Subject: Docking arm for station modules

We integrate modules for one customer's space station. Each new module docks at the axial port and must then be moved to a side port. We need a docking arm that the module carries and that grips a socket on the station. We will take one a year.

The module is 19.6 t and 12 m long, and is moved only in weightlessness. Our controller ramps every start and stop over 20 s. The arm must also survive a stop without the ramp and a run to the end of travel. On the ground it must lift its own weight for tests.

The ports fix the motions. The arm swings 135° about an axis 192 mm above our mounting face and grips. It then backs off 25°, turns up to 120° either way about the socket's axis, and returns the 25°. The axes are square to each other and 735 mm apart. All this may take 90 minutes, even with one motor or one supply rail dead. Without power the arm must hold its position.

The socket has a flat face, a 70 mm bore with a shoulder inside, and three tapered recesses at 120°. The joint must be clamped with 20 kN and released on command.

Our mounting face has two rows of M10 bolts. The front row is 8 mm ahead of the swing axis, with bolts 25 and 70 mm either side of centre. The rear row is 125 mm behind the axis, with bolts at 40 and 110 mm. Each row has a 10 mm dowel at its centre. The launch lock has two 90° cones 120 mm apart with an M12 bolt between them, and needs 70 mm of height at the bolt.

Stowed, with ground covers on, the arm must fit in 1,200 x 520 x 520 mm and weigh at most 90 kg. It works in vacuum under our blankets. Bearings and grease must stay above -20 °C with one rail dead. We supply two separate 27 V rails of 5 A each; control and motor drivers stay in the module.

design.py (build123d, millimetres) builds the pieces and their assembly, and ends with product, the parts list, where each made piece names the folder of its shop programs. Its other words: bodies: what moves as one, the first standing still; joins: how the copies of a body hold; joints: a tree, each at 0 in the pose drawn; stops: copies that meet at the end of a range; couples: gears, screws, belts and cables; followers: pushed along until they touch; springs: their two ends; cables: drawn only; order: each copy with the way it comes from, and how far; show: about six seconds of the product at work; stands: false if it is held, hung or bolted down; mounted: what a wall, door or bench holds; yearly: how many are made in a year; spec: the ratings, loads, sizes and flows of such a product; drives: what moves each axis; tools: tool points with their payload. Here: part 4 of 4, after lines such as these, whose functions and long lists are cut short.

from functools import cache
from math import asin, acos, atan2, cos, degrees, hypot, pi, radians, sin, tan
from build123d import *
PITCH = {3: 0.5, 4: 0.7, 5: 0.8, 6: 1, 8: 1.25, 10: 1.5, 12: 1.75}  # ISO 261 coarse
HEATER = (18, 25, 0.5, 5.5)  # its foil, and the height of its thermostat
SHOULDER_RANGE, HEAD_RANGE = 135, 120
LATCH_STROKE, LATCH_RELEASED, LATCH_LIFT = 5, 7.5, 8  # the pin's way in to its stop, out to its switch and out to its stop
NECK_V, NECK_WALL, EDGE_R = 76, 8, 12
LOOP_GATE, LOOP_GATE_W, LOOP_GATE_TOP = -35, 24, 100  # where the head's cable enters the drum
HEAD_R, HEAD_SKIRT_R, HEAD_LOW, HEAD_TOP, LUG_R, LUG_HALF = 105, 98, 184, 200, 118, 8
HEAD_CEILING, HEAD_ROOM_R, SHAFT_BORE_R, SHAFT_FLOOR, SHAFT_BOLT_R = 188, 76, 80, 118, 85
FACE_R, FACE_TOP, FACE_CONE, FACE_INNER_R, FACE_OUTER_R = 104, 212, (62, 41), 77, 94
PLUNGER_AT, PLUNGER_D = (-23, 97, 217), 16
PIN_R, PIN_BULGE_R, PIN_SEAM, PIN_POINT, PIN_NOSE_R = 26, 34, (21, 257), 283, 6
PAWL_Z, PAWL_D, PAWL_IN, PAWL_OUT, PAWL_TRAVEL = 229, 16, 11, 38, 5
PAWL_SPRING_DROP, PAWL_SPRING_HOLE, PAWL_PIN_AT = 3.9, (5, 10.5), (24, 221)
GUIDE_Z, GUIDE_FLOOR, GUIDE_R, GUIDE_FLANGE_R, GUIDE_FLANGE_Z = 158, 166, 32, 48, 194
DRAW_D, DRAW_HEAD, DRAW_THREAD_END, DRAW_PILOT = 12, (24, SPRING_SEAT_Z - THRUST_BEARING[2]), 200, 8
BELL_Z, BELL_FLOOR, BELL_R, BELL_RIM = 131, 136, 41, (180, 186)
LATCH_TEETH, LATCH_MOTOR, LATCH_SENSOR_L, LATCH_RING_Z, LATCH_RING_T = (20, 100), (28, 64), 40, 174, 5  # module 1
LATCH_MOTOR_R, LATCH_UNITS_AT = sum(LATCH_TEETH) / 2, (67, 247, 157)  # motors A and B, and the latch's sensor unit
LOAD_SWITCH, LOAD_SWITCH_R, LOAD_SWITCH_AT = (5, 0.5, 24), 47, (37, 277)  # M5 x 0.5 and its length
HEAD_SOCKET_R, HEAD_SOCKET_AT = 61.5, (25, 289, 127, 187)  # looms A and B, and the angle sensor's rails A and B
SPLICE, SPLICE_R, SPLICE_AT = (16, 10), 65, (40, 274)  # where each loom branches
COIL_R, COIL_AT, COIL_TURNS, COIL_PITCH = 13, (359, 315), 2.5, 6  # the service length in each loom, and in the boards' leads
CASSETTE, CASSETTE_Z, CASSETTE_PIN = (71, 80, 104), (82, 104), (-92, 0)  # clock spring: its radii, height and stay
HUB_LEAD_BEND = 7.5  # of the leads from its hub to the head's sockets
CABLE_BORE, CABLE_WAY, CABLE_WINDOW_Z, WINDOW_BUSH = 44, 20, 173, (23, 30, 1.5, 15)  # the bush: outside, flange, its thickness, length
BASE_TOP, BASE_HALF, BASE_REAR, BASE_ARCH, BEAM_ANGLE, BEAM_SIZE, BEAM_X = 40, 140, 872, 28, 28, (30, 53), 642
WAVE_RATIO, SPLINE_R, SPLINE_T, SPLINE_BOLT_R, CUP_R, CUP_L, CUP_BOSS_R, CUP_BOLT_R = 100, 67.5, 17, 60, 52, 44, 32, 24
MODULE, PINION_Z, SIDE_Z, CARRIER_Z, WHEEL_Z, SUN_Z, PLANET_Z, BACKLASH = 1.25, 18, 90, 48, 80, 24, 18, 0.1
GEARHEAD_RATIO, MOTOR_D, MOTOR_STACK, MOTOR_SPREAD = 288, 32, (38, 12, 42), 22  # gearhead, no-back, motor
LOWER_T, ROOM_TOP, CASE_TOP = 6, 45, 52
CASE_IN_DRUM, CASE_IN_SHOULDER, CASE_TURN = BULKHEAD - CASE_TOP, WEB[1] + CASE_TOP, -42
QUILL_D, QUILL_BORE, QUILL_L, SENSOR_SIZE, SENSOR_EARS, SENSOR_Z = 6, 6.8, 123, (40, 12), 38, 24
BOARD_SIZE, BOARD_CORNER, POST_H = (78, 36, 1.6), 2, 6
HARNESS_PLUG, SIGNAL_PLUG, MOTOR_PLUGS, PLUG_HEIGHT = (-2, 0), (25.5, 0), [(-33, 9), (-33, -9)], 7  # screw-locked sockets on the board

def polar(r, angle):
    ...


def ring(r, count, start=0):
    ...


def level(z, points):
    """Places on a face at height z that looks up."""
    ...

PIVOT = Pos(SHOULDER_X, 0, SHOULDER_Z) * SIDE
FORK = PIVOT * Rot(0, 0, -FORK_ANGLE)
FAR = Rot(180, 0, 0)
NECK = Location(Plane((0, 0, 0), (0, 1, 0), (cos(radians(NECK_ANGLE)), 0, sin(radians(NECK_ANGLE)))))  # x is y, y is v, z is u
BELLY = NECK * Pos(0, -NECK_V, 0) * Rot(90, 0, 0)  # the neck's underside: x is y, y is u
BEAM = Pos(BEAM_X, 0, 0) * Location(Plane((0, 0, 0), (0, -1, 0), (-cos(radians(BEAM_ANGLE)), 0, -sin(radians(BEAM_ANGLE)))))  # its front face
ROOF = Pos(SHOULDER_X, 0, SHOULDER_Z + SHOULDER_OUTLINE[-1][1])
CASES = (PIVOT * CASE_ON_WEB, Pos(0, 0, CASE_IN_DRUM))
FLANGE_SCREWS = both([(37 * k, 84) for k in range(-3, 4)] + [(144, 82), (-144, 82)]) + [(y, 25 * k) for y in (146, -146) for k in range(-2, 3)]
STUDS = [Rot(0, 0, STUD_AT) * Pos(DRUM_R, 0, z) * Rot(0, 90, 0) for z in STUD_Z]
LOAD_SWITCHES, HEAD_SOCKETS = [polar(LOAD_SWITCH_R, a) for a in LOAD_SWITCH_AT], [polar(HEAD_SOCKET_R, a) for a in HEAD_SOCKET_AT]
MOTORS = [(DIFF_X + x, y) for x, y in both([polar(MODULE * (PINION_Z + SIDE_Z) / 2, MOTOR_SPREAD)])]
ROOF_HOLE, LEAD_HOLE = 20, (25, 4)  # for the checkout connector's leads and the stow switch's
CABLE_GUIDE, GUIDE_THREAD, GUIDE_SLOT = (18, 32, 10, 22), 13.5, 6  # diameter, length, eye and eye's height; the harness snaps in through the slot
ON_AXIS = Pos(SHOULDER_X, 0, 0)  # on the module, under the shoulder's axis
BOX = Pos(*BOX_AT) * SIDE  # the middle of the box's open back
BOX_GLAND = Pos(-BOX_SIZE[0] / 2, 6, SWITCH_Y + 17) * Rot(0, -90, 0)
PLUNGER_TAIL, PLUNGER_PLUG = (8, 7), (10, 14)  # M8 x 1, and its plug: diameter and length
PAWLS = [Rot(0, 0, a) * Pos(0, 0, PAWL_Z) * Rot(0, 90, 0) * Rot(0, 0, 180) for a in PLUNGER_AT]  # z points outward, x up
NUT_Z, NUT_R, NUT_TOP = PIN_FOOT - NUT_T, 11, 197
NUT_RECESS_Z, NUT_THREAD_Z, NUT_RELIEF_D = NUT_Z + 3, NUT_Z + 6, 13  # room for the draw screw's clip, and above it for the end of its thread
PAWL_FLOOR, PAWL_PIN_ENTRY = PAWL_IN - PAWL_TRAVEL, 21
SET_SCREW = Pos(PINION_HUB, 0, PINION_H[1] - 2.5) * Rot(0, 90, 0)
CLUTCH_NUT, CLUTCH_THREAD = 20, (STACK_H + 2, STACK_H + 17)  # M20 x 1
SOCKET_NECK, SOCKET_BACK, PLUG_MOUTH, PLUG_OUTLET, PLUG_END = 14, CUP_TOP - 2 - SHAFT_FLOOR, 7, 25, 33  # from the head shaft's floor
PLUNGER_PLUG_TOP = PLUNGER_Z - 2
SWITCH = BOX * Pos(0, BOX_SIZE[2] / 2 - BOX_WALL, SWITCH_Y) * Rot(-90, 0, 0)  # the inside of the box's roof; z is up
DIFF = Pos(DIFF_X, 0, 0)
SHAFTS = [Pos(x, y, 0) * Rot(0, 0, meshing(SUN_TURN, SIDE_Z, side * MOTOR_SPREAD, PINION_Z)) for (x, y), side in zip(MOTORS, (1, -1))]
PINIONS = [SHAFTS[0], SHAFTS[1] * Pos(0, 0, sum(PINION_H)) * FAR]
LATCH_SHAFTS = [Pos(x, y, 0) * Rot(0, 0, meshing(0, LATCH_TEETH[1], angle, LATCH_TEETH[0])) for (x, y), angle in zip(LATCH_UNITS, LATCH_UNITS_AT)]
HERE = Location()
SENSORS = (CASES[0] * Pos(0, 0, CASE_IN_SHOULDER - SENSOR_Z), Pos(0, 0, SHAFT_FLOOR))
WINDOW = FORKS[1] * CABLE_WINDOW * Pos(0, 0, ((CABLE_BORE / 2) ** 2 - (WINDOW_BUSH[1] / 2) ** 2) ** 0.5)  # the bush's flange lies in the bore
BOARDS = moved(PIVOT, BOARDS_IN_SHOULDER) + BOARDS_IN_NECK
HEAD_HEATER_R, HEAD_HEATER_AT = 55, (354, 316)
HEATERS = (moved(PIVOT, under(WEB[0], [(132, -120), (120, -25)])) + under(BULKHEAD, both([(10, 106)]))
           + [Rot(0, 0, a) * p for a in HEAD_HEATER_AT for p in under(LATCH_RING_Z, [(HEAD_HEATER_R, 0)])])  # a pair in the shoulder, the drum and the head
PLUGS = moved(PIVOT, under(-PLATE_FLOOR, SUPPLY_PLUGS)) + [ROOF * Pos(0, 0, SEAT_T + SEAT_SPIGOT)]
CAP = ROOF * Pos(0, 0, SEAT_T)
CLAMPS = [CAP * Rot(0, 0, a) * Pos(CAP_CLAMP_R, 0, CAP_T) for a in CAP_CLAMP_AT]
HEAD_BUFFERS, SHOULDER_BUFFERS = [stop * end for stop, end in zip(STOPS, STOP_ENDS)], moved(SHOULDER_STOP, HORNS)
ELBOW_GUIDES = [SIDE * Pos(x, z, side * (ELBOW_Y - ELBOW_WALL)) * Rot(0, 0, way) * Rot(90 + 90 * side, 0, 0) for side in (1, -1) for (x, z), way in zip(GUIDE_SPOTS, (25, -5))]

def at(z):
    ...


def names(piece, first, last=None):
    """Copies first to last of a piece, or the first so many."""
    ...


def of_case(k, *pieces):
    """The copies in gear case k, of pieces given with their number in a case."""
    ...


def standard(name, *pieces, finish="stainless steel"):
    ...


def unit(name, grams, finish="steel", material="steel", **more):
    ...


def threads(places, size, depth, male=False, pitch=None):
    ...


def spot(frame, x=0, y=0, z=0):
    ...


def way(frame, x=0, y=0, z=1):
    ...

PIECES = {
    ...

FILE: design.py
    "Latch spring stack": unit("disc spring stack DIN 2093, 50 x 25.4 x 3, two nested, 7.1 free, 20 kN at 6.42", 68),
    "Clutch spring stack": unit("disc spring stack DIN 2093, 40 x 20.4 x 1.5, two in series, 4.4 fitted of 5.3, 1570 N", 22),
    "Pivot spring": unit("bearing preload disc spring 89.6 x 74 x 2, 2.5 fitted of 3.4, 3 kN", 31),
    "Clutch lining": unit("friction disc 52 x 24.2 x 1, sintered bronze for wet running", 12, "bronze", "bronze"),
    "Draw clip": unit("retaining ring DIN 471, 12 x 1", 0.5, "blackened steel", flexible=True),
    "Generator clip": unit("retaining ring DIN 471, 14 x 1", 0.6, "blackened steel", flexible=True),
    "Window bush": unit("flanged plain bush 20 x 23 x 16.5, PEEK", 3, "#b5762c plastic", "PEEK"),
    "Blanket stud": unit("press stud for thermal blankets, M4 x 6", 1.5, "blackened steel", threads=threads(at(0), 4, 6, True)),
    "Cap washer": unit("wide washer ISO 7093, 6.4 x 18 x 1.6", 2.8, "stainless steel"),
    "Cam washer": unit("wide washer ISO 7093, 4.3 x 12 x 1", 0.8, "stainless steel"),
    **{piece: unit(f"hardened dowel pin ISO 8734, {diameter} x {length}", grams) for diameter, length, grams, *pieces in (
        (4, 10, 1, "Latch wheel dowel"), (6, 14, 3, "Flexspline dowel", "Spline dowel", "Trunnion dowel", "Petal dowel"), (6, 20, 4.4, "Head dowel"), (6, 28, 6.2, "Guide dowel"),
        (8, 14, 5.4, "Side plate dowel"), (8, 16, 6.2, "Base dowel"), (8, 18, 7, "Collar dowel"), (8, 20, 7.8, "Stop dowel", "Shoulder stop dowel", "Housing dowel")) for piece in pieces},
    "Pawl pin": unit("coiled spring pin ISO 8750, 3 x 40", 2),
    # Blackened screws are of class 12.9 (countersunk: 10.9), stainless ones A4-80. Thread adhesive locks every thread but the cap screws'.
    **standard("ISO4762 M4x12", "Draw nut screw", finish="blackened steel"),
    **standard("ISO4762 M5x40", "Head screw", finish="blackened steel"),
    **standard("ISO4762 M6x25", "Spline screw", finish="blackened steel"),
    **standard("ISO4762 M8x40", "Trunnion bolt", finish="blackened steel"),
    **standard("ISO10642 M4x10", "Latch wheel screw", finish="blackened steel"),
    **standard("ISO10642 M5x12", "Pin guide screw", finish="blackened steel"),
    **standard("ISO10642 M8x20", "Flexspline screw", finish="blackened steel"),
    **standard("BEARING 6802", "Input bearing outer", "Input bearing inner"),
    **standard("BEARING 6800", "Carrier bearing outer", "Carrier bearing inner"),
    **standard("BEARING 688", "Sun bearing outer", "Sun bearing inner"),
    **standard("ISO4035 M12x1", "Switch nut", "Socket nut"),
    **standard("ISO4035 M20x1", "Clutch nut"),
    **standard("ISO4026 M3x4", "Pinion set screw"),
    **standard("ISO2338 4x28", "Lever pin"),
    **standard("ISO2338 5x12", "Cover dowel"),
    **standard("ISO2338 5x16", "Case dowel"),
    **standard("ISO2338 5x24", "Planet pin"),
    **standard("ISO2338 6x12", "Flange dowel"),
    **standard("ISO2338 8x30", "Clock spring stay"),
    **standard("ISO4762 M3x8", "Connector screw"),
    **standard("ISO4762 M3x10", "Box screw"),
    **standard("ISO4762 M3x6", "Board screw", "Trunnion cap screw"),
    **standard("ISO4762 M4x8", "Hatch screw"),
    **standard("ISO4762 M4x10", "Lid screw"),
    **standard("ISO4762 M4x12", "Vent screw", "Cam screw"),
    **standard("ISO4762 M4x14", "Stop screw"),
    **standard("ISO4762 M4x14", "Petal screw", finish="blackened steel"),
    **standard("ISO4762 M4x20", "Rim screw", finish="blackened steel"),
    **standard("ISO4762 M4x22", "Motor ring screw"),
    **standard("ISO4762 M5x12", "Flange screw", finish="#b49a4a steel"),  # yellow-chromated
    **standard("ISO4762 M5x20", "Bracket screw"),
    **standard("ISO4762 M5x16", "Seat screw"),
    **standard("ISO4762 M6x12", "Trunnion screw", "Face screw", finish="blackened steel"),
    **standard("ISO4762 M6x16", "Collar screw", "Shoulder stop screw"),
    **standard("ISO4762 M6x18", "Bulkhead screw"),
    **standard("ISO4762 M6x20", "Side plate screw"),
    **standard("ISO4762 M6x25", "Web screw"),
    **standard("ISO4762 M6x30", "Cap screw"),
    **standard("ISO4762 M6x35", "Lever screw"),
    **standard("ISO4762 M6x40", "Beam screw", finish="#b49a4a steel"),
    **standard("ISO4762 M8x22", "Base screw"),
    **standard("ISO10642 M3x8", "Clamp screw", "Sensor screw"),
    **standard("ISO10642 M3x10", "Latch motor screw"),
    **standard("ISO10642 M3x12", "Motor screw"),
    **standard("ISO4762 M3x16", "Clock spring screw"),
    **standard("ISO10642 M4x10", "Board cover screw"),
    **standard("ISO10642 M4x20", "Cover screw"),
    **standard("ISO10642 M4x25", "Carrier screw"),
    **standard("ISO10642 M5x16", "Cable guide screw", finish="blackened steel"),
    **standard("ISO10642 M5x16", "Pillar screw"),
    **standard("ISO10642 M6x20", "Housing screw"),
}
PIECES["Draw screw"]["threads"] = threads(at(DRAW_THREAD_END), DRAW_D, DRAW_THREAD_END - NUT_Z + 2, True)
for shaft in ("Shoulder input shaft", "Head input shaft"):
    PIECES[shaft]["threads"] = threads(at(CLUTCH_THREAD[1]), CLUTCH_NUT, CLUTCH_THREAD[1] - CLUTCH_THREAD[0], True, 1)
PIECES["Latch motor ring"]["threads"] = threads(level(LATCH_RING_Z + LATCH_RING_T, LOAD_SWITCHES), LOAD_SWITCH[0], LATCH_RING_T, False, LOAD_SWITCH[1])
PIECES["Draw nut"]["threads"] = threads(at(NUT_TOP), DRAW_D, NUT_TOP - NUT_THREAD_Z)

AXES = ("shoulder", "head")
CARRIES = ("base", "arm")  # the body that carries each gear case
INPUT_SHAFTS = ("Shoulder input shaft-1", "Head input shaft-1")
PINION_SHAFTS = (*names("Latch motor shaft", 2), "Latch sensor shaft-1")
WELDMENT = ["Near cheek-1", "Far cheek-1", *names("Cheek skin", 2), "Fork channel-1", "Near elbow side-1", "Far elbow side-1", "Top panel-1", "Bottom panel-1", "Elbow collar-1"]
CASE_PARTS = [("Lower plate", 1), ("Motor plate", 1), ("Pillar", 4), ("Pillar screw", 8), ("Joint motor", 2), ("No-back coupling", 2), ("Gearhead", 2), ("Motor screw", 8), ("Case dowel", 2),
              ("Input bearing outer", 2), ("Carrier bearing outer", 1), ("Sun bearing outer", 1), ("Circular spline", 1), ("Spline screw", 8), ("Spline dowel", 4)]

BODIES = {
    "base": ["Base frame-1"],
    "arm": [*WELDMENT, "Drive trunnion-1", "Cable trunnion-1", *names("Trunnion screw", 16), *names("Trunnion bolt", 8), *names("Pivot bearing inner", 2), "Flexspline-1", *names("Quill", 2),
            *names("Sensor rotor", 2), "Lever-1", *names("Lever pin", 2), "Lever screw-1", *names("Cable guide", 4), *names("Cable guide screw", 4), *names("Flange screw", 28),
            *names("Flange dowel", 2), "Drum-1", "Bottom cover-1", *names("Cover screw", 10), "Hatch-1", *names("Hatch screw", 6), "Vent cover-1", *names("Vent screw", 2), "Collar-1",
            *names("Collar screw", 12), "Head dust ring-1", *names("Stop block", 2), *names("Stop screw", 4), *names("Head bearing outer", 2), "Clock spring case-1", "Clock spring stay-1",
            *names("Bulkhead screw", 5), *names("Filter board", 3, 4), *names("Board cover", 3, 4), *names("Board screw", 9, 16), *names("Board cover screw", 9, 16),
            *names("Head buffer", 2), *names("Collar dowel", 2),
            *names("Stop dowel", 4), *names("Coupling spring", 2), *names("Trunnion dowel", 12), *names("Flexspline dowel", 8), "Window bush-1", "Trunnion cap-1", *names("Trunnion cap screw", 3),
            "Lever washer-1", *names("Pivot dust ring", 2), *names("Cover dowel", 2), "Bearing liner-1", *names("Blanket stud", 2), *names("Heater", 3, 4), *of_case(1, *CASE_PARTS)],
    "head": ["Head shaft-1", "Flexspline-2", *names("Flexspline screw", 8), *names("Head bearing inner", 2), "Clock spring hub-1", *names("Clock spring screw", 3), "Sensor unit-2",
             *names("Sensor screw", 3, 4), "Head body-1", *names("Head screw", 12), "Face ring-1", *names("Face screw", 6), *names("Rim screw", 15), *names("Petal", 3),
             *names("Petal screw", 9), *names("Petal dowel", 6), *names("Head dowel", 4), *names("Guide dowel", 2), *names("Plunger plug", 3), *names("Splice block", 2), "Latch spring stack-1", "Spring seat-1",
             *names("Contact plunger", 3), "Pin guide-1", *names("Pin guide screw", 6), "Thrust bearing seat-1", "Latch motor ring-1", *names("Motor ring screw", 4), *names("Latch motor", 2),
             *names("Latch motor screw", 6), "Latch sensor-1", *names("Load switch", 2), *names("Load switch nut", 2), *names("Heater", 5, 6), *names("Flexspline dowel", 9, 16),
             *names("Head socket", 4), *names("Socket nut", 4), *names("Head plug", 4)],
    "pin": ["Nose pin-1", "Nose tip-1", "Draw nut-1", *names("Draw nut screw", 6), *names("Pawl pin", 3), *names("Pawl spring", 3)],
    "draw screw": ["Draw screw-1", "Latch wheel-1", *names("Latch wheel screw", 4), *names("Latch wheel dowel", 2), "Thrust bearing race-1", "Draw clip-1", "Release cam-1", "Cam washer-1", "Cam screw-1"],
    "cap": ["Red cap-1", *names("Cap clamp", 3), *names("Clamp screw", 6)],
    "stow plunger": ["Stow plunger-1"],
    **{f"cap screw {k}": [f"Cap screw-{k}", f"Cap washer-{k}"] for k in (1, 2, 3)},
    **{f"pawl {k}": [f"Pawl-{k}"] for k in (1, 2, 3)},
    **{f"latch pinion {k}": [f"Latch pinion-{k}", shaft] for k, shaft in enumerate(PINION_SHAFTS, 1)},
}


def joint(name, kind, on, moves, frame, **more):
    return {"name": name, "type": kind, "on": on, "moves": moves, "at": spot(frame), "axis": way(frame), **more}


CAP_LIFT, UNSCREWED = 820, 7 * 360
JOINTS = [
    *[joint(f"cap screw {k + 1}", "screw", "base", f"cap screw {k + 1}", clamp, pitch=PITCH[6], range=[0, UNSCREWED], comes_out=True) for k, clamp in enumerate(CLAMPS)],
    joint("cap", "slide", "base", "cap", CAP, range=[0, CAP_LIFT], comes_out=True, holds_by="hand", after={f"cap screw {k}": UNSCREWED for k in (1, 2, 3)}),
    joint("shoulder", "hinge", "base", "arm", PIVOT * FAR, range=[0, SHOULDER_RANGE], after={"cap": CAP_LIFT}),  # the far cheek meets a buffer at -1 and at 138
    joint("head", "hinge", "arm", "head", HERE, range=[-HEAD_RANGE, HEAD_RANGE]),  # the lug meets a buffer 3 degrees further
    joint("latch", "slide", "head", "pin", Pos(0, 0, HEAD_TOP), range=[-LATCH_STROKE, LATCH_LIFT]),
    joint("draw screw", "hinge", "head", "draw screw", Pos(0, 0, GUIDE_Z)),
    *[joint(f"latch pinion {k + 1}", "hinge", "head", f"latch pinion {k + 1}", p * Pos(0, 0, BELL_RIM[0])) for k, p in enumerate(LATCH_SHAFTS)],
    *[joint(f"pawl {k + 1}", "slide", "pin", f"pawl {k + 1}", p * Pos(0, 0, PIN_R), range=[-PAWL_TRAVEL, 0]) for k, p in enumerate(PAWLS)],
    joint("stow plunger", "slide", "base", "stow plunger", SWITCH, range=[-1, 1.5]),
]
COUPLES = [
    {"follows": "draw screw", "drive": "latch", "ratio": -360 / PITCH[DRAW_D], "between": ["Draw screw-1", "Draw nut-1"]},
    *[{"follows": f"latch pinion {k}", "drive": "draw screw", "ratio": -LATCH_TEETH[1] / LATCH_TEETH[0], "between": [f"Latch pinion-{k}", "Latch wheel-1"]} for k in (1, 2, 3)],
]

JOINS = [
    # TIG welds under argon; afterwards the near cheek is faced and bored, the far one is cut to a mandrel in that bore, and the flange is faced
    *[[a, b, "weld"] for side, k in (("Near", 1), ("Far", 2)) for a, b in (
        (f"Cheek skin-{k}", f"{side} cheek-1"), (f"{side} cheek-1", "Fork channel-1"), (f"{side} cheek-1", f"{side} elbow side-1"), (f"{side} elbow side-1", "Top panel-1"),
        (f"{side} elbow side-1", "Bottom panel-1"), (f"{side} elbow side-1", "Elbow collar-1"))],
    *[[panel, other, "weld"] for panel in ("Top panel-1", "Bottom panel-1") for other in ("Fork channel-1", "Elbow collar-1")],
    *[[pin, "Elbow collar-1", "press"] for pin in names("Flange dowel", 2)],
    *[[pin, "Drive trunnion-1", "press"] for pin in names("Lever pin", 2)],
    *[[pin, "Nose pin-1", "press"] for pin in names("Pawl pin", 3)],
    *[[pin, "Shoulder body-1", "press"] for pin in names("Side plate dowel", 4)],
    *[[pin, "Collar-1", "press"] for pin in names("Stop dowel", 4)],
    *[[f"Latch pinion-{k}", shaft, "glue"] for k, shaft in enumerate(PINION_SHAFTS, 1)],
    *[[pin, "Shoulder body-1", "press"] for pin in names("Base dowel", 2)],
    *[[pin, "Far pivot housing-1", "press"] for pin in names("Shoulder stop dowel", 6) + names("Housing dowel", 4)],
    *[[plug, "Shoulder stop-1", "press"] for plug in names("Shoulder buffer", 2)],
    *[[pin, "Drum-1", "press"] for pin in names("Cover dowel", 2) + names("Collar dowel", 2)],
    *[[pin, "Head body-1", "press"] for pin in names("Head dowel", 4) + names("Petal dowel", 6)],
    *[[pin, "Pin guide-1", "press"] for pin in names("Guide dowel", 2)],
    *[[pin, "Draw screw-1", "press"] for pin in names("Latch wheel dowel", 2)],
    *[[block, "Latch motor ring-1", "glue"] for block in names("Splice block", 2)],
    *[[pin, holder, "press"] for piece, count, holders in (
        ("Trunnion dowel", 6, ("Near cheek-1", "Far cheek-1")), ("Flexspline dowel", 8, ("Drive trunnion-1", "Head shaft-1")), ("Spline dowel", 4, ("Near side plate-1", "Drum-1")),
        ("Head buffer", 1, names("Stop block", 2)), ("Side wheel A", 1, names("Sun sleeve", 2)), ("Side wheel B", 1, names("Sun shaft", 2)),
        ("Quill", 1, ("Drive trunnion-1", "Bottom cover-1")), ("Clutch bush", 1, names("Clutch wheel", 2)), ("Pivot dust ring", 1, ("Drive trunnion-1", "Cable trunnion-1")))
      for k, holder in enumerate(holders) for pin in of_case(k, (piece, count))],
    *[[heater, wall, "glue"] for k, wall in enumerate(("Shoulder body-1", "Drum-1", "Latch motor ring-1")) for heater in of_case(k, ("Heater", 2))],
    ["Window bush-1", "Cable trunnion-1", "press"],
    ["Nose tip-1", "Nose pin-1", "press"],
    ["Clock spring stay-1", "Drum-1", "press"],
]
for k, (axis, carrier, case) in enumerate(zip(AXES, CARRIES, CASES)):
    n = k + 1
    # the clutch wheel is listed with its shaft, though it slips between the linings at 6.25 N m
    BODIES[f"{axis} input"] = [INPUT_SHAFTS[k], *of_case(k, ("Wave generator", 1), ("Generator clip", 1), ("Clutch wheel", 1), ("Clutch bush", 1), ("Clutch lining", 2), ("Pressure plate", 1),
                                                         ("Clutch spring stack", 1), ("Clutch nut", 1), ("Input bearing inner", 2))]
    # listed as it turns with both motors running; with one dead, the planets roll and the joint goes at half speed
    BODIES[f"{axis} differential"] = of_case(k, ("Carrier gear", 1), ("Carrier plate", 1), ("Carrier screw", 2), ("Planet", 4), ("Planet pin", 4), ("Sun shaft", 1), ("Sun sleeve", 1),
                                             ("Side wheel A", 1), ("Side wheel B", 1), ("Carrier bearing inner", 1), ("Sun bearing inner", 1))
    JOINTS += [joint(f"{axis} input", "hinge", carrier, f"{axis} input", case), joint(f"{axis} differential", "hinge", carrier, f"{axis} differential", case * DIFF)]
    COUPLES += [{"follows": f"{axis} input", "drive": axis, "ratio": -WAVE_RATIO, "between": [f"Wave generator-{n}", f"Flexspline-{n}"], "unit": True},
                {"follows": f"{axis} differential", "drive": f"{axis} input", "ratio": -WHEEL_Z / CARRIER_Z, "between": [f"Carrier gear-{n}", f"Clutch wheel-{n}"]}]
    for m, (letter, shaft) in enumerate(zip("AB", SHAFTS), 2 * k + 1):
        motor = f"{axis} motor {letter}"
        BODIES[motor] = [f"Gearhead shaft-{m}", f"Motor pinion-{m}", f"Pinion set screw-{m}"]
        JOINTS.append(joint(motor, "hinge", carrier, motor, case * shaft * Pos(0, 0, ROOM_TOP)))
        COUPLES.append({"follows": motor, "drive": f"{axis} differential", "ratio": -SIDE_Z / PINION_Z, "between": [f"Motor pinion-{m}", f"Side wheel {letter}-{n}"]})
    JOINS += [[pin, f"Carrier gear-{n}", "press"] for pin in of_case(k, ("Planet pin", 4))] + [[pin, f"Motor plate-{n}", "press"] for pin in of_case(k, ("Case dowel", 2))]


# ---- Order of assembly
def put(copies, direction=None, travel=40, **more):
    copies = [copies] if isinstance(copies, str) else list(copies)
    return {"put": copies, **({"from": direction, "travel": travel} if direction else {}), **more}


def one_by_one(copies, frames, travel, z=1):
    return [put(copy, way(frame, z=z), travel) for copy, frame in zip(copies, frames)]


def group(name, *steps):
    return {"group": name, "steps": list(steps)}


def bearing_rings(name, k):
    return [f"{name} bearing outer-{k}", f"{name} bearing inner-{k}"]


def gear_case_steps(k):
    case, n, axis = CASES[k], k + 1, AXES[k]
    up, down = way(case), way(case, z=-1)
    mine = lambda *pieces: of_case(k, *pieces)
    planets, pillar_screws = mine(("Planet", 4)), mine(("Pillar screw", 8))
    return [
        group(f"{axis} differential", put(f"Carrier gear-{n}"), put(mine(("Planet pin", 4)), up), put(f"Sun shaft-{n}", up), put(planets[::2], up), put(planets[1::2], up),
              put(f"Sun sleeve-{n}", up), put(f"Carrier plate-{n}", up), put(mine(("Carrier screw", 2)), up), put(f"Side wheel A-{n}", up), put(f"Side wheel B-{n}", up)),
        group(f"{axis} clutch wheel", put(f"Clutch wheel-{n}"), put(f"Clutch bush-{n}", up)),
        group(f"{axis} clutch", put(INPUT_SHAFTS[k]), *[put(copy, up, 90) for copy in (f"Clutch lining-{2 * k + 1}", f"@{axis} clutch wheel", f"Clutch lining-{2 * n}", f"Pressure plate-{n}",
                                                                                      f"Clutch spring stack-{n}", f"Clutch nut-{n}")]),
        group(f"{axis} lower plate", put(f"Lower plate-{n}"), put(bearing_rings("Input", 2 * k + 1), up), put(bearing_rings("Carrier", n), up)),
        group(f"{axis} gear case", put(f"Motor plate-{n}"), put(mine(("Case dowel", 2)), up), put(bearing_rings("Input", 2 * n), down), put(bearing_rings("Sun", n), down),
              *[put([f"{piece}-{m}" for piece in ("Gearhead", "Gearhead shaft", "No-back coupling", "Joint motor")], up) for m in (2 * k + 1, 2 * n)],
              put(mine(("Motor screw", 8)), down), put(mine(("Motor pinion", 2)), down), *one_by_one(mine(("Pinion set screw", 2)), [case * p * SET_SCREW for p in PINIONS], 10),
              put(f"@{axis} differential", down, 60), put(f"@{axis} clutch", down, 90), put(mine(("Pillar", 4)), down, 60), put(pillar_screws[4:], up),
              put(f"@{axis} lower plate", down, 50), put(pillar_screws[:4], down)),
    ]


def board_steps(k):
    inward, outward = way(BOARDS[k]), way(BOARDS[k], z=-1)
    return [group(f"board {k + 1}", put(f"Board cover-{k + 1}"), put(f"Filter board-{k + 1}", inward), put(of_case(k, ("Board screw", 4)), inward)),
            put(f"@board {k + 1}", outward), put(of_case(k, ("Board cover screw", 4)), outward)]


def flange_steps():
    """Each row of screws comes in from its own side of the neck."""
    rows = {}
    for copy, (y, v) in zip(names("Flange screw", len(FLANGE_SCREWS)), FLANGE_SCREWS):
        rows.setdefault((0, 4 * NECK_V * v / abs(v)) if abs(v) > NECK_V else (y, 0), []).append(copy)
    return [{"put": copies, "path": [way(NECK, z=-14), way(NECK, *side, 0)]} for side, copies in rows.items()]


def wave_gear(k):
    return [f"{piece}-{k}" for piece in ("Circular spline", "Flexspline", "Wave generator")]


def sensor_unit(k):
    return [f"{piece}-{k}" for piece in ("Sensor unit", "Sensor rotor", "Coupling spring")]


TOP, BELOW, NEAR_SIDE, FAR_SIDE, FRONT = [0, 0, 1], [0, 0, -1], [0, -1, 0], [0, 1, 0], [-1, 0, 0]
DOWN_THE_NECK = way(NECK, z=-1)
ORDER = [
    put("Shoulder body-1"), put(names("Side plate dowel", 2), NEAR_SIDE), put(names("Side plate dowel", 3, 4), FAR_SIDE), put(names("Base dowel", 2), BELOW),
    put(names("Heater", 2), FAR_SIDE, 120),
    *gear_case_steps(0),
    put("@shoulder gear case", NEAR_SIDE, 160), put(names("Web screw", 5), FAR_SIDE, 120),
    put(sensor_unit(1), FAR_SIDE, 120), put(names("Sensor screw", 2), FAR_SIDE, 120),
    put("Base frame-1", BELOW), put(names("Base screw", 4), BELOW, 60), put("Cable gland-2", BELOW),
    put("Connector beam-1", way(BEAM)), put(names("Beam screw", 7), way(BEAM), 50),
    put("Cap seat-1", TOP), put(names("Seat screw", 4), TOP), put("Connector-3", TOP), put(names("Connector screw", 9, 12), TOP),
    group("near side", put("Near side plate-1"), put(names("Spline dowel", 4), NEAR_SIDE), put(wave_gear(1), NEAR_SIDE, 60), put(names("Spline screw", 8), NEAR_SIDE, 60),
          put("Pivot housing-1", NEAR_SIDE, 70), put(names("Housing screw", 8), FAR_SIDE), put("Pivot spacer-1", NEAR_SIDE), put(bearing_rings("Pivot", 1), NEAR_SIDE), put("Pivot dust ring-1", NEAR_SIDE)),
    put("@near side", NEAR_SIDE, 60), put(names("Side plate screw", 6), NEAR_SIDE), put("Generator clip-1", NEAR_SIDE, 60),
    group("far housing", put("Far pivot housing-1"), put(names("Housing dowel", 4), NEAR_SIDE), put(names("Shoulder stop dowel", 6), FAR_SIDE)),
    group("shoulder stop", put("Shoulder stop-1"), *one_by_one(names("Shoulder buffer", 2), SHOULDER_BUFFERS, 15)),
    group("far side", put("Far side plate-1"), put("@far housing", FAR_SIDE), put(names("Housing screw", 9, 16), NEAR_SIDE), put("Pivot spring-1", FAR_SIDE),
          put(bearing_rings("Pivot", 2), FAR_SIDE), put("Pivot dust ring-2", FAR_SIDE)),
    put("@far side", FAR_SIDE), put(names("Side plate screw", 7, 12), FAR_SIDE), put(names("Connector", 2), FAR_SIDE), put(names("Connector screw", 8), FAR_SIDE),
    put("@shoulder stop", FAR_SIDE), put(names("Shoulder stop screw", 6), FAR_SIDE),
    group("near cheek", put("Near cheek-1"), put("Cheek skin-1", FAR_SIDE)),
    group("far cheek", put("Far cheek-1"), put("Cheek skin-2", NEAR_SIDE)),
    group("fork", put("Fork channel-1"), put("@near cheek", NEAR_SIDE), put("@far cheek", FAR_SIDE), put("Near elbow side-1", NEAR_SIDE), put("Far elbow side-1", FAR_SIDE),
          put("Bottom panel-1", [-0.4, 0, -1], 200), put("Top panel-1", TOP, 120), put("Elbow collar-1", DOWN_THE_NECK), put(names("Flange dowel", 2), DOWN_THE_NECK),
          *[put(f"Cable guide-{k}", DOWN_THE_NECK, 220) for k in (2, 4, 1, 3)], put(names("Cable guide screw", 2), NEAR_SIDE), put(names("Cable guide screw", 3, 4), FAR_SIDE),
          put(names("Trunnion dowel", 6), NEAR_SIDE), put(names("Trunnion dowel", 7, 12), FAR_SIDE)),
    put("@fork", way(FORK, -1, 0, 0), 200),
    group("drive trunnion", put("Drive trunnion-1"), put(names("Flexspline dowel", 8), FAR_SIDE), put("Quill-1", FAR_SIDE), put(names("Lever pin", 2), NEAR_SIDE)),
    put("@drive trunnion", NEAR_SIDE, 200), put(names("Trunnion screw", 8), NEAR_SIDE), put(names("Trunnion bolt", 8), NEAR_SIDE, 90),
    group("cable trunnion", put("Cable trunnion-1"), {"put": ["Window bush-1"], "path": [way(WINDOW, z=-21), [0, 60, 0]]}),
    put("@cable trunnion", FAR_SIDE, 70), put(names("Trunnion screw", 9, 16), FAR_SIDE),
    *gear_case_steps(1),
    group("pin", put("Nose pin-1"), put("Draw nut-1", BELOW), put(names("Draw nut screw", 6), BELOW), *one_by_one(names("Pawl spring", 3), PAWLS, 40), *one_by_one(names("Pawl", 3), PAWLS, 40),
          *[put(pin, way(p, 0, 1, 0), 60) for pin, p in zip(names("Pawl pin", 3), PAWLS)]),
    group("draw screw", put("Draw screw-1"), put(names("Latch wheel dowel", 2), BELOW), put(["Thrust bearing race-1", "Thrust bearing seat-1"], TOP, 120), put("Spring seat-1", TOP, 120),
          put("Latch spring stack-1", TOP, 120)),
    group("pin guide", put("Pin guide-1"), put(names("Guide dowel", 2), BELOW)),
    group("latch motors", put("Latch motor ring-1"), put(names("Heater", 5, 6), BELOW), put(names("Splice block", 2), BELOW),
          *[put([case, shaft], BELOW) for case, shaft in zip((*names("Latch motor", 2), "Latch sensor-1"), PINION_SHAFTS)], put(names("Latch motor screw", 6), TOP), put(names("Latch pinion", 3), TOP)),
    # the head is wired and its latch run on the bench: the sensor unit is zeroed, the plungers are set to a gauge, and the load switches against a load cell
    group("head", put("Head body-1"), put(names("Head dowel", 4), BELOW), put(names("Petal dowel", 6), TOP), put("@pin guide", TOP, 50), put(names("Pin guide screw", 6), TOP),
          put("@draw screw", BELOW, 100), put("Draw clip-1", TOP, 90), put("@pin", TOP, 90), put("Release cam-1", TOP), put("Cam washer-1", TOP), put("Cam screw-1", TOP),
          put("Nose tip-1", TOP), put("Latch wheel-1", BELOW, 70), put(names("Latch wheel screw", 4), BELOW), put(names("Contact plunger", 3), TOP),
          *[{"put": [plug], "path": [[0, 0, -7], way(Rot(0, 0, a), -15, 0, 0), [0, 0, -40]]} for plug, a in zip(names("Plunger plug", 3), PLUNGER_AT)],
          put("@latch motors", BELOW, 80), put(names("Motor ring screw", 4), BELOW, 80), put(names("Load switch", 2), BELOW, 80), put(names("Load switch nut", 2), BELOW, 80)),
    group("head shaft", put("Head shaft-1"), put(names("Flexspline dowel", 9, 16), BELOW), put(bearing_rings("Head", 1), TOP, 60), put(bearing_rings("Head", 2), TOP, 60),
          put(["Clock spring hub-1", "Clock spring case-1"], BELOW), put(names("Clock spring screw", 3), TOP, 70), put(names("Head socket", 4), BELOW, 60), put(names("Socket nut", 4), TOP, 70)),
    *[group(f"stop {k}", put(f"Stop block-{k}"), put(f"Head buffer-{k}", way(place), 15)) for k, place in enumerate(HEAD_BUFFERS, 1)],
    group("cover", put("Bottom cover-1"), put("Quill-2", TOP)),
    group("drum", put("Drum-1"), put("Clock spring stay-1", TOP, 120), put(names("Spline dowel", 5, 8), TOP, 120), put(names("Collar dowel", 2), TOP), put(names("Cover dowel", 2), BELOW), put(names("Heater", 3, 4), BELOW, 80),
          *one_by_one(names("Blanket stud", 2), STUDS, 20), put("@head gear case", BELOW, 160), put(names("Bulkhead screw", 5), TOP, 130), put(wave_gear(2), TOP, 110),
          put(names("Spline screw", 9, 16), TOP, 120), put("Generator clip-2", TOP, 100), put("Bearing liner-1", TOP, 90),
          # the clock spring's leads hang below it, and go into the gate first
          put("@head shaft", TOP, 90), put(names("Flexspline screw", 8), TOP, 80), put(sensor_unit(2), TOP, 60),
          put(names("Sensor screw", 3, 4), TOP, 60), put("Vent cover-1", TOP, 90), put(names("Vent screw", 2), TOP, 90), put("Head dust ring-1", TOP, 90), put("Collar-1", TOP, 90),
          put(names("Collar screw", 12), TOP, 90), put(names("Stop dowel", 4), TOP), put("@stop 1", TOP), put("@stop 2", TOP), put(names("Stop screw", 4), TOP),
          # the head hangs 150 above its place while its two looms are plugged in; their coils close as it comes down
          put(names("Head plug", 4), TOP, 70), put("@head", TOP, 130), put(names("Head screw", 12), TOP, 70),
          *[step for k in range(3) for step in (put(f"Petal-{k + 1}", TOP, 100), put(of_case(k, ("Petal screw", 3)), TOP))],
          put("Face ring-1", TOP, 100), put(names("Face screw", 6), TOP), put(names("Rim screw", 15), TOP), put("Hatch-1", way(BELLY)),
          put(names("Hatch screw", 6), way(BELLY)), put("@cover", BELOW, 140), put(names("Cover screw", 10), BELOW)),
    put("@drum", DOWN_THE_NECK), *flange_steps(),
    *[step for k in range(len(BOARDS)) for step in board_steps(k)], put("Trunnion cap-1", FAR_SIDE), put(names("Trunnion cap screw", 3), FAR_SIDE),
    put("Lever-1", NEAR_SIDE), put("Lever washer-1", NEAR_SIDE), put("Lever screw-1", NEAR_SIDE),
    group("box", put("Switch box-1"), {"put": ["Stow switch-1", "Stow plunger-1"], "path": [[0, 0, -27], [0, 50, 0]]}, put("Switch nut-1", TOP),
          put("Cable gland-1", FRONT)),
    group("bracket", put("Box bracket-1"), put("Box lid-1", NEAR_SIDE), put(names("Lid screw", 2), NEAR_SIDE), put("@box", NEAR_SIDE), put(names("Box screw", 4), FAR_SIDE, 15)),
    put("@bracket", NEAR_SIDE, 120), put(names("Bracket screw", 2), BELOW, 60),
    group("cap", put("Red cap-1"), put(names("Cap clamp", 3), TOP), put(names("Clamp screw", 6), BELOW)),
    put("@cap", TOP, 50), put(names("Cap washer", 3), TOP), put(names("Cap screw", 3), TOP),
]


def through(body, frame, place, heading):
    size = Vector(heading).length
    return [body, spot(frame, *place), way(frame, *(c / size for c in heading))]


def cable(diameter, *points, finish="white PTFE"):
    return {"d": diameter, "finish": finish, "through": list(points)}


def pair(aside, *points):
    """A heater's two leads, side by side."""
    return [cable(1.3, *[[body, [c + side * d for c, d in zip(place, aside)], heading] for body, place, heading in points]) for side in (1, -1)]


def looped(point, side):
    """A point of a cable, with a full turn to that side of it. The turn pays out 80, so that the lead is plugged in with its board outside."""
    body, place, heading = point
    middle = Location(Plane(place, heading, Vector(heading).cross(Vector(side)))) * Pos(0, COIL_R)
    return [through(body, middle * Rot(0, 0, a), (0, -COIL_R, COIL_PITCH * (a / 360 - 0.5)), (1, 0, COIL_PITCH / (2 * pi * COIL_R))) for a in range(0, 361, 30)]


def on_board(k, plug, arriving, shift=0):
    """The end of a cable in a socket of filter board k."""
    return through(CARRIES[k // 2], BOARDS[k], (plug[0] + shift, plug[1], POST_H + BOARD_SIZE[2] + PLUG_HEIGHT), (0, 0, -1 if arriving else 1))


def on_heater(body, k):
    return through(body, HEATERS[k], (0, 0, HEATER[3]), (0, 0, -1))


def in_shoulder(place, heading):
    return through("base", PIVOT, place, heading)


def from_supply(k, shift):
    return through("base", PLUGS[k], (*shift, -10), (0, 0, -1))


def between_motors(z, heading):
    """Through the gap between the shoulder's motors, toward rail A's board (1) or away from it (-1)."""
    return through("base", CASES[0], (MOTORS[0][0], 0, CASE_IN_SHOULDER - z), (heading, 0, 0))


def harness(k):
    """In a free loop to the shoulder's axis, along it, where it twists, and through the far cheek and the elbow to a board in the neck."""
    t, side, far = (4, -4)[k], (1, -1)[k], FORK * FAR
    guides = ELBOW_GUIDES[2:] if side > 0 else ELBOW_GUIDES[:2]
    crossing_over = [] if side > 0 else [through("arm", far, (-250, t, 70), (-0.3, -0.1, -1)), through("arm", HERE, (465, -60, 325), (-0.15, -1, 0.15))]
    return cable(7, from_supply(k, (-3, 0)), in_shoulder(((26, -10)[k], -56, -34), (-0.25 * side, 1, 0)), through("base", far, (6, t, 84), (0, 0, 1)),
                 through("arm", far, (10, t, 146), (0, 0, 1)), through("arm", far, (-20, t, CABLE_WINDOW_Z), (-1, 0, 0)), through("arm", far, (-90, t, 170), (-1, 0, 0)),
                 through("arm", far, (-125, t, 169), (-1, 0, -0.2)), through("arm", far, (-198, t, 130), (-1, 0, -0.6)),
                 *(crossing_over or [through("arm", far, (-262, -14, 102), (-1, -0.6, 0))]),
                 *[through("arm", guide, (0, 0, CABLE_GUIDE[3]), (-1, 0, 0)) for guide in guides[::-1]], on_board(3 - k, HARNESS_PLUG, True), finish="braided steel")


def shoulder_leads(k):
    """From rail k's connector to its board in the shoulder, and from there to its motor, its heater, the sensor unit and the checkout connector."""
    supply = [in_shoulder((66, -84, -42), (1, 0.4, 0.5)), between_motors(-29, 1)] if k == 0 else [in_shoulder((20, -88, -58), (1, 0.9, 0)), in_shoulder((100, -30, -32), (1, 0.3, 0.2))]
    motor = [in_shoulder((128, -100, -74), (-1, -0.4, 0)), in_shoulder((103, -110, -75), (-1, -0.3, 0))] if k == 0 else [in_shoulder((138, -34, -74), (-0.4, -1, 0)), in_shoulder((127, -63, -75), (-0.3, -1, 0))]
    leaving = lambda z: [between_motors(z, -1)] if k == 0 else []
    return [cable(4, from_supply(k, (4, 0)), *looped(supply[0], FRONT), supply[1], on_board(k, HARNESS_PLUG, True)),
            cable(2.5, on_board(k, MOTOR_PLUGS[0], False), *looped(motor[0], (-k, -1, 0)), motor[1], through("base", CASES[0], (*MOTORS[k], MOTOR_END), (0, 0, -1))),
            *pair((0, 0, 0.75), on_board(k, MOTOR_PLUGS[1], False), *looped(in_shoulder(((142, -113, -42), (136, -32, -42))[k], (-0.2, 0, 1)), FRONT), on_heater("base", k)),
            cable(3, on_board(k, SIGNAL_PLUG, False), *leaving(-8), *looped(in_shoulder(((48, -44, -8), (60, -8, -8))[k], (-1, (0.9, 0.3)[k], 0)), (k, 1, 0)),
                  through("base", SENSORS[0], (16, (0, -8)[k], SENSOR_SIZE[1]), (0, 0, -1))),
            cable(3, on_board(k, SIGNAL_PLUG, False, -5), *leaving(-14), *looped(in_shoulder(((48, -14, -17), (70, 10, -15))[k], (-0.6, 1, 0)), (FRONT, TOP)[k]),
                  through("base", ROOF, (4 * k - 2, 0, -16), (0, 0, 1)), through("base", PLUGS[2], (4 * k - 2, 0, -10), (0, 0, 1)))]


def neck_leads(k):
    """From rail k's board in the neck to one head motor and one heater, and to the clock spring for that rail's latch motor, head heater and signals."""
    side, board, (x, y) = (1, -1)[k], 3 - k, MOTORS[k]
    leads = [cable(2.5, on_board(board, MOTOR_PLUGS[0], False), *looped(through("arm", NECK, ((62, -30)[k], -22, 250), (-0.5 * (side > 0), 0.5, -1)), FAR_SIDE),
                   through("arm", HERE, (x + MOTOR_D / 2, y, 130), (-1, 0, 0))),
             *pair((0, 0.75, 0), on_board(board, SIGNAL_PLUG, False, 5), *looped(through("arm", NECK, ((70, -102)[k], -36, 236), (0.4 * (side > 0), 0, -1)), TOP),
                   through("arm", HERE, (155, 102 * side, 80), (-1, 0, -0.8)), through("arm", HERE, (50, 103 * side, 36), (-1, 0, 0)), on_heater("arm", 2 + k))]
    for diameter, plug, offset in ((2.5, MOTOR_PLUGS[1], 7.5 * side), (4, SIGNAL_PLUG, 3 * side)):
        crossing_over = [through("arm", NECK, (0, 2 * offset - 14, 268), (-1, 0, -0.1))] * (side > 0)
        down = through("arm", NECK, (2 * offset - 76, -24, 236), (-0.2 * (side > 0), 0, -1))
        leads.append(cable(diameter, on_board(board, plug, False), *crossing_over, *(looped(down, (0, 1, 1)) if side < 0 and plug == SIGNAL_PLUG else [down]),
                           through("arm", HERE, (150, offset - 82, 84), (-1, 0, -0.5)), through("arm", GATE, (114, offset, 65), (-1, 0, 0)),
                           through("arm", GATE, (CASSETTE[2] - 8, offset, CASSETTE_Z[0]), (0, 0, 1))))
    return leads


def in_head(r, angle, z, heading):
    """The heading is outward, round and up."""
    return through("head", Rot(0, 0, angle), (r, 0, z), heading)


def hub_lead(angle):
    """From the clock spring's hub into a socket's back, in a bend that stays above the circular spline's screws, which stand still."""
    back = SHAFT_FLOOR + SOCKET_BACK - 10
    bend = [in_head(HEAD_SOCKET_R + HUB_LEAD_BEND * (1 - s), angle, back - HUB_LEAD_BEND * c, (-c, 0, s)) for c, s in ring(1, 12)[:4]]
    return cable(2.5, in_head(CASSETTE[0], angle, back - HUB_LEAD_BEND, (-1, 0, 0)), *bend)


def from_plug(k, outlet):
    """Out of a plug's side, at this angle to the radius."""
    return through("head", Rot(0, 0, HEAD_SOCKET_AT[k]) * Pos(HEAD_SOCKET_R, 0, SHAFT_FLOOR + PLUG_OUTLET) * Rot(0, 0, outlet), (7.5, 0, 0), (1, 0, 0))


def into_plunger(k):
    return in_head(FACE_INNER_R, PLUNGER_AT[k], PLUNGER_PLUG_TOP - PLUNGER_PLUG[1], (0, 0, 1))


def head_loom(k):
    """From rail k's plug through a coil, which pays out 200, to its splice block; from there to its motor, the sensor unit, its plungers, its load switch and its heater."""
    turn, splice, motor = (1, -1)[k], SPLICE_AT[k], LATCH_UNITS_AT[k]
    along = lambda r, angle, z, sense=1: in_head(r, angle, z, (0, sense * turn, 0))
    branch = lambda r, angle: in_head(r, splice + angle * turn, LATCH_RING_Z - SPLICE[1], (0, 0, -1))
    middle = Rot(0, 0, COIL_AT[k]) * Pos(LATCH_MOTOR_R, 0, SHAFT_FLOOR + PLUG_OUTLET)
    coil = [through("head", middle * Rot(0, 0, -turn * a), (COIL_R, 0, COIL_PITCH * a / 360), (0, -turn, COIL_PITCH / (2 * pi * COIL_R))) for a in range(-30, int(360 * COIL_TURNS) + 1, 30)]
    inlet = through("head", Rot(0, 0, splice) * Pos(SPLICE_R, 0, LATCH_RING_Z - SPLICE[1] / 2) * Rot(0, 0, 48 * turn), (-SPLICE[0] / 2, 0, 0), (1, 0, 0))
    leads = [cable(4, from_plug(k, -72 * turn), *coil, inlet),
             cable(2.5, branch(63, 2), along(LATCH_MOTOR_R, motor - 13 * turn, 150)),
             cable(2.5, branch(69, -1), in_head(74, splice + 9 * turn, 141, (0.3, turn, -0.4)), along(77, motor, 138), along(75, motor + 58 * turn, 145),
                   in_head(69, LATCH_UNITS_AT[2] - 9.5 * turn, 150, (-0.6, 0.8 * turn, 0))),
             cable(1.6, branch(68, 3), in_head(75, splice + 13 * turn, 147, (0.3, turn, -0.3)), along(77, motor, 145), along(76, motor + 18 * turn, 146),
                   in_head(72, PLUNGER_AT[1 + k], 158, (0, 0, 1)), into_plunger(1 + k)),
             cable(1.6, branch(61, 0), in_head(61, splice, 156, (0, 0, -1)), in_head(54, splice - 1.5 * turn, 149, (-1, 0, 0)), in_head(LOAD_SWITCH_R, LOAD_SWITCH_AT[k], BELL_RIM[0] - LOAD_SWITCH[2], (0, 0, 1))),
             *pair((*polar(0.75, splice - 25 * turn), 0), branch(63, -3), along(62, splice - 9 * turn, 157.5, -1), along(58, splice - 26 * turn, 162.5, -1),
                   along(HEAD_HEATER_R, HEAD_HEATER_AT[k] + 6 * turn, 162.5, -1), on_heater("head", 4 + k))]
    if k == 0:
        leads.append(cable(1.6, branch(68, -4), along(70, splice - 10, 156.5, -1), along(72, splice - 32, 163.5, -1), along(73, PLUNGER_AT[0] + 7, 166, -1), into_plunger(0)))
    return leads


GATE, MOTOR_END = Rot(0, 0, LOOP_GATE), CASE_TOP + sum(MOTOR_STACK)
CABLES = [
    harness(0), harness(1),
    # shoulder
    *shoulder_leads(0), *shoulder_leads(1),
    cable(5, through("base", SWITCH, (10, -8, -14), (-1, -0.8, 0)), through("base", BOX * BOX_GLAND, (0, 0, -12), (0, 0, 1)), through("base", BOX * BOX_GLAND, (0, 0, 14), (0, 0, 1)),
          through("base", HERE, (650, -214, 82), (-1, 0.2, 0.1)),
          through("base", HERE, (624, -212, 66), (0, 0.1, -1)), through("base", HERE, (648, -204, 48), (1, 0.5, -0.3)), through("base", HERE, (700, -146, 16), (1, 1, -0.3)),
          through("base", ON_AXIS, (LEAD_HOLE[0], -70, 5), (0, 1, 0)), through("base", ON_AXIS, (LEAD_HOLE[0], -14, 3), (0, 1, 0)), through("base", ON_AXIS, (*LEAD_HOLE, BASE_ARCH - 11), (0, 0, 1)),
          through("base", ON_AXIS, (*LEAD_HOLE, BASE_TOP + 22), (0, 0, 1)), in_shoulder((68, -80, -2), (1, 0, 0)), between_motors(-2, 1), on_board(0, SIGNAL_PLUG, True, 5), finish="#d9cfae rubber"),
    # neck and drum
    *neck_leads(0), *neck_leads(1),
    # head: from the clock spring's hub to the four sockets, and on from their plugs
    *[hub_lead(a) for a in HEAD_SOCKET_AT],
    *[cable(2.5, from_plug(k, 110 * turn), in_head(48, HEAD_SOCKET_AT[k] + 21 * turn, 134, (-0.4, 0.2 * turn, -1)), in_head(34, HEAD_SOCKET_AT[k] + 26 * turn, SHAFT_FLOOR + 7, (-1, 0, 0)),
            in_head(SENSOR_SIZE[0] / 2, HEAD_SOCKET_AT[k] + 26 * turn, SHAFT_FLOOR + 7, (-1, 0, 0))) for k, turn in ((2, -1), (3, 1))],
    *head_loom(0), *head_loom(1),
]

product = {
    "name": "Module re-docking arm",
    "yearly": 1,
    "pieces": PIECES,
    "bodies": BODIES,
    "joins": JOINS,
    "joints": JOINTS,
    "couples": COUPLES,
    "stops": [{"joint": "latch", "at": -LATCH_STROKE, "between": ["Draw nut-1", "Pin guide-1"]}, {"joint": "latch", "at": LATCH_LIFT, "between": ["Nose pin-1", "Release cam-1"]},
              *[{"joint": f"pawl {k}", "at": end, "between": [f"Pawl-{k}", f"Pawl pin-{k}"]} for k in (1, 2, 3) for end in (0, -PAWL_TRAVEL)]],
    "followers": [*[{"joint": f"pawl {k}", "between": [f"Pawl-{k}", "Release cam-1"], "toward": 1} for k in (1, 2, 3)],
                  {"joint": "stow plunger", "between": ["Stow plunger-1", "Lever-1"], "toward": 1}],
    "springs": [{"copy": f"Pawl spring-{k + 1}", "from": ["pin", spot(p, -PAWL_SPRING_DROP, 0, PAWL_FLOOR)], "to": [f"pawl {k + 1}", spot(p, -PAWL_SPRING_DROP, 0, PAWL_IN + PAWL_SPRING_HOLE[1])]}
                for k, p in enumerate(PAWLS)],
    # Joints: 6000 rpm over 240,000:1 is 0.15 degrees a second. The springs press the greased linings (friction 0.1) with 1570 N, so the clutch slips at 6.25 N m;
    # its nut sets that. Through the warm gear (80%) that is 500 N m at the joint when the motors drive, and 780 when the module does:
    # 1170 at a break-away friction of 0.15, and 1140 if the gear is cold (55%). The gear bears 1400 for a moment.
    # The no-backs hold without power. Each axis names its motor A, and motor B works beside it
    "drives": [*[{"joint": axis, "by": [f"Gearhead-{2 * k + 1}", f"Gearhead shaft-{2 * k + 1}"], "rated": 300, "peak": 500, "speed": 0.15, "brake": True} for k, axis in enumerate(AXES)],
               # Latch: with 20 kN the face stays shut up to 700 N m, and heels over at 2020. That asks 24.6 N m of the draw screw; either motor alone gives 28.5,
               # while the other's freewheel lets it go; a stroke takes 28 s.
               # It has no brake: the screw locks itself, with a lead of 3 degrees against 10 of friction
               {"joint": "latch", "by": ["Latch motor-1", "Latch motor shaft-1"], "rated": 20000, "peak": 23000, "speed": 0.18, "brake": True}],
    # A stop without the ramp takes its 3.85 J in the clutch, which slips for 4 s; were the clutch to stick, the gear would wind up (230 kN m a radian) to 1330 N m.
    # An overrun puts them into a buffer, which gives about 1 mm at 1000 to 1300 N m. The dowels, screws and stops are sized for 1400.
    "tools": [{"on": "Face ring-1", "at": [0, 0, FACE_TOP], "payload_kg": 19600}],
    # Supply: two separate 27 V rails, A and B, 5 A each, from the module to Connector-1 and -2. The sequencer, its PWM drivers with their ramps and
    # current limits, the fuses and the stop circuit, which opens both rails, stand in the module. Each rail has its own harness, boards and plugs,
    # one motor of every pair and one heater of every pair. The boards' two motor sockets have the same pins, so the motors of a pair turn the same way.
    # Shoulder (rail A: Filter board-1, B: -2): motor (0.9 A, limited to 1.5) on J3, heater on J4; J2 takes five lines from the sensor unit (track, wiper,
    # cams at 0 and 135). The stow switch is in series with rail A's cam at 0. The checkout connector, used on the ground only, taps both J2.
    # Neck (rail A: Filter board-4, B: -3): head motor (0.9 A, limited to 1.5) on J3, latch motor on J4, heaters and signals on J2.
    # Clock spring, 18 ways a rail: latch motor 2, heater 2, head's sensor unit 6, latch's sensor unit 4, load switch 1, contact plungers 3.
    # Latch motors: one works, the other stands by; limited to 1.7 A. The sensor unit's cams report armed (0), released (7.5) and missed (-4.7), and stop
    # the motor there. The load switches report latched and stop it when the disc springs have given 0.68, which is 20 kN at any thread friction.
    # Above armed the limit is 0.25 A, so that the cam's screw bears less than 2.5 kN even if the switch fails and the pin meets its stop.
    # The drivers switch at 20 kHz into the boards' chokes. The 3.2 nF behind these draw 2 mA, as pulses of 0.22 A that end within the limits' blanking of 1 microsecond.
    # Plugs pass the bores and the window bush lengthwise; the stow switch's crimped contacts go into their plug after its glands.
    # Heaters: 10 W (0.4 A) each, switched by their own thermostats at +15 C; under the module's blankets they keep bearings, grease and boards above -20 C
    # with one rail dead. The arm is worked warm.
    "cables": CABLES,
    "order": ORDER,

    "show": [{"move": {f"cap screw {k}": UNSCREWED for k in (1, 2, 3)}, "seconds": 0.5}, {"move": {"cap": CAP_LIFT}, "seconds": 0.8},
             {"move": {"shoulder": SHOULDER_RANGE}, "seconds": 2}, {"move": {"latch": -LATCH_STROKE}, "seconds": 0.5}, {"move": {"shoulder": 110}, "seconds": 0.7},
             {"move": {"head": HEAD_RANGE}, "seconds": 1.5}, {"move": {"shoulder": SHOULDER_RANGE}, "seconds": 0.7}, {"move": {"latch": LATCH_RELEASED}, "seconds": 0.5},
             {"move": {"shoulder": 0, "head": 0, "latch": 0}, "seconds": 2}, {"move": {"cap": 0}, "seconds": 0.8}, {"move": {f"cap screw {k}": 0 for k in (1, 2, 3)}, "seconds": 0.5}],
    "stands": False,
    "mounted": ["Base frame-1"],
    "spec": {"grams": 74000, "volts": 27, "hot": {heater: 60 for heater in names("Heater", len(HEATERS))},
             "loads": [*[{"joint": axis, "newton_metres": 1400} for axis in AXES], {"joint": "latch", "newtons": 20000}]},
}
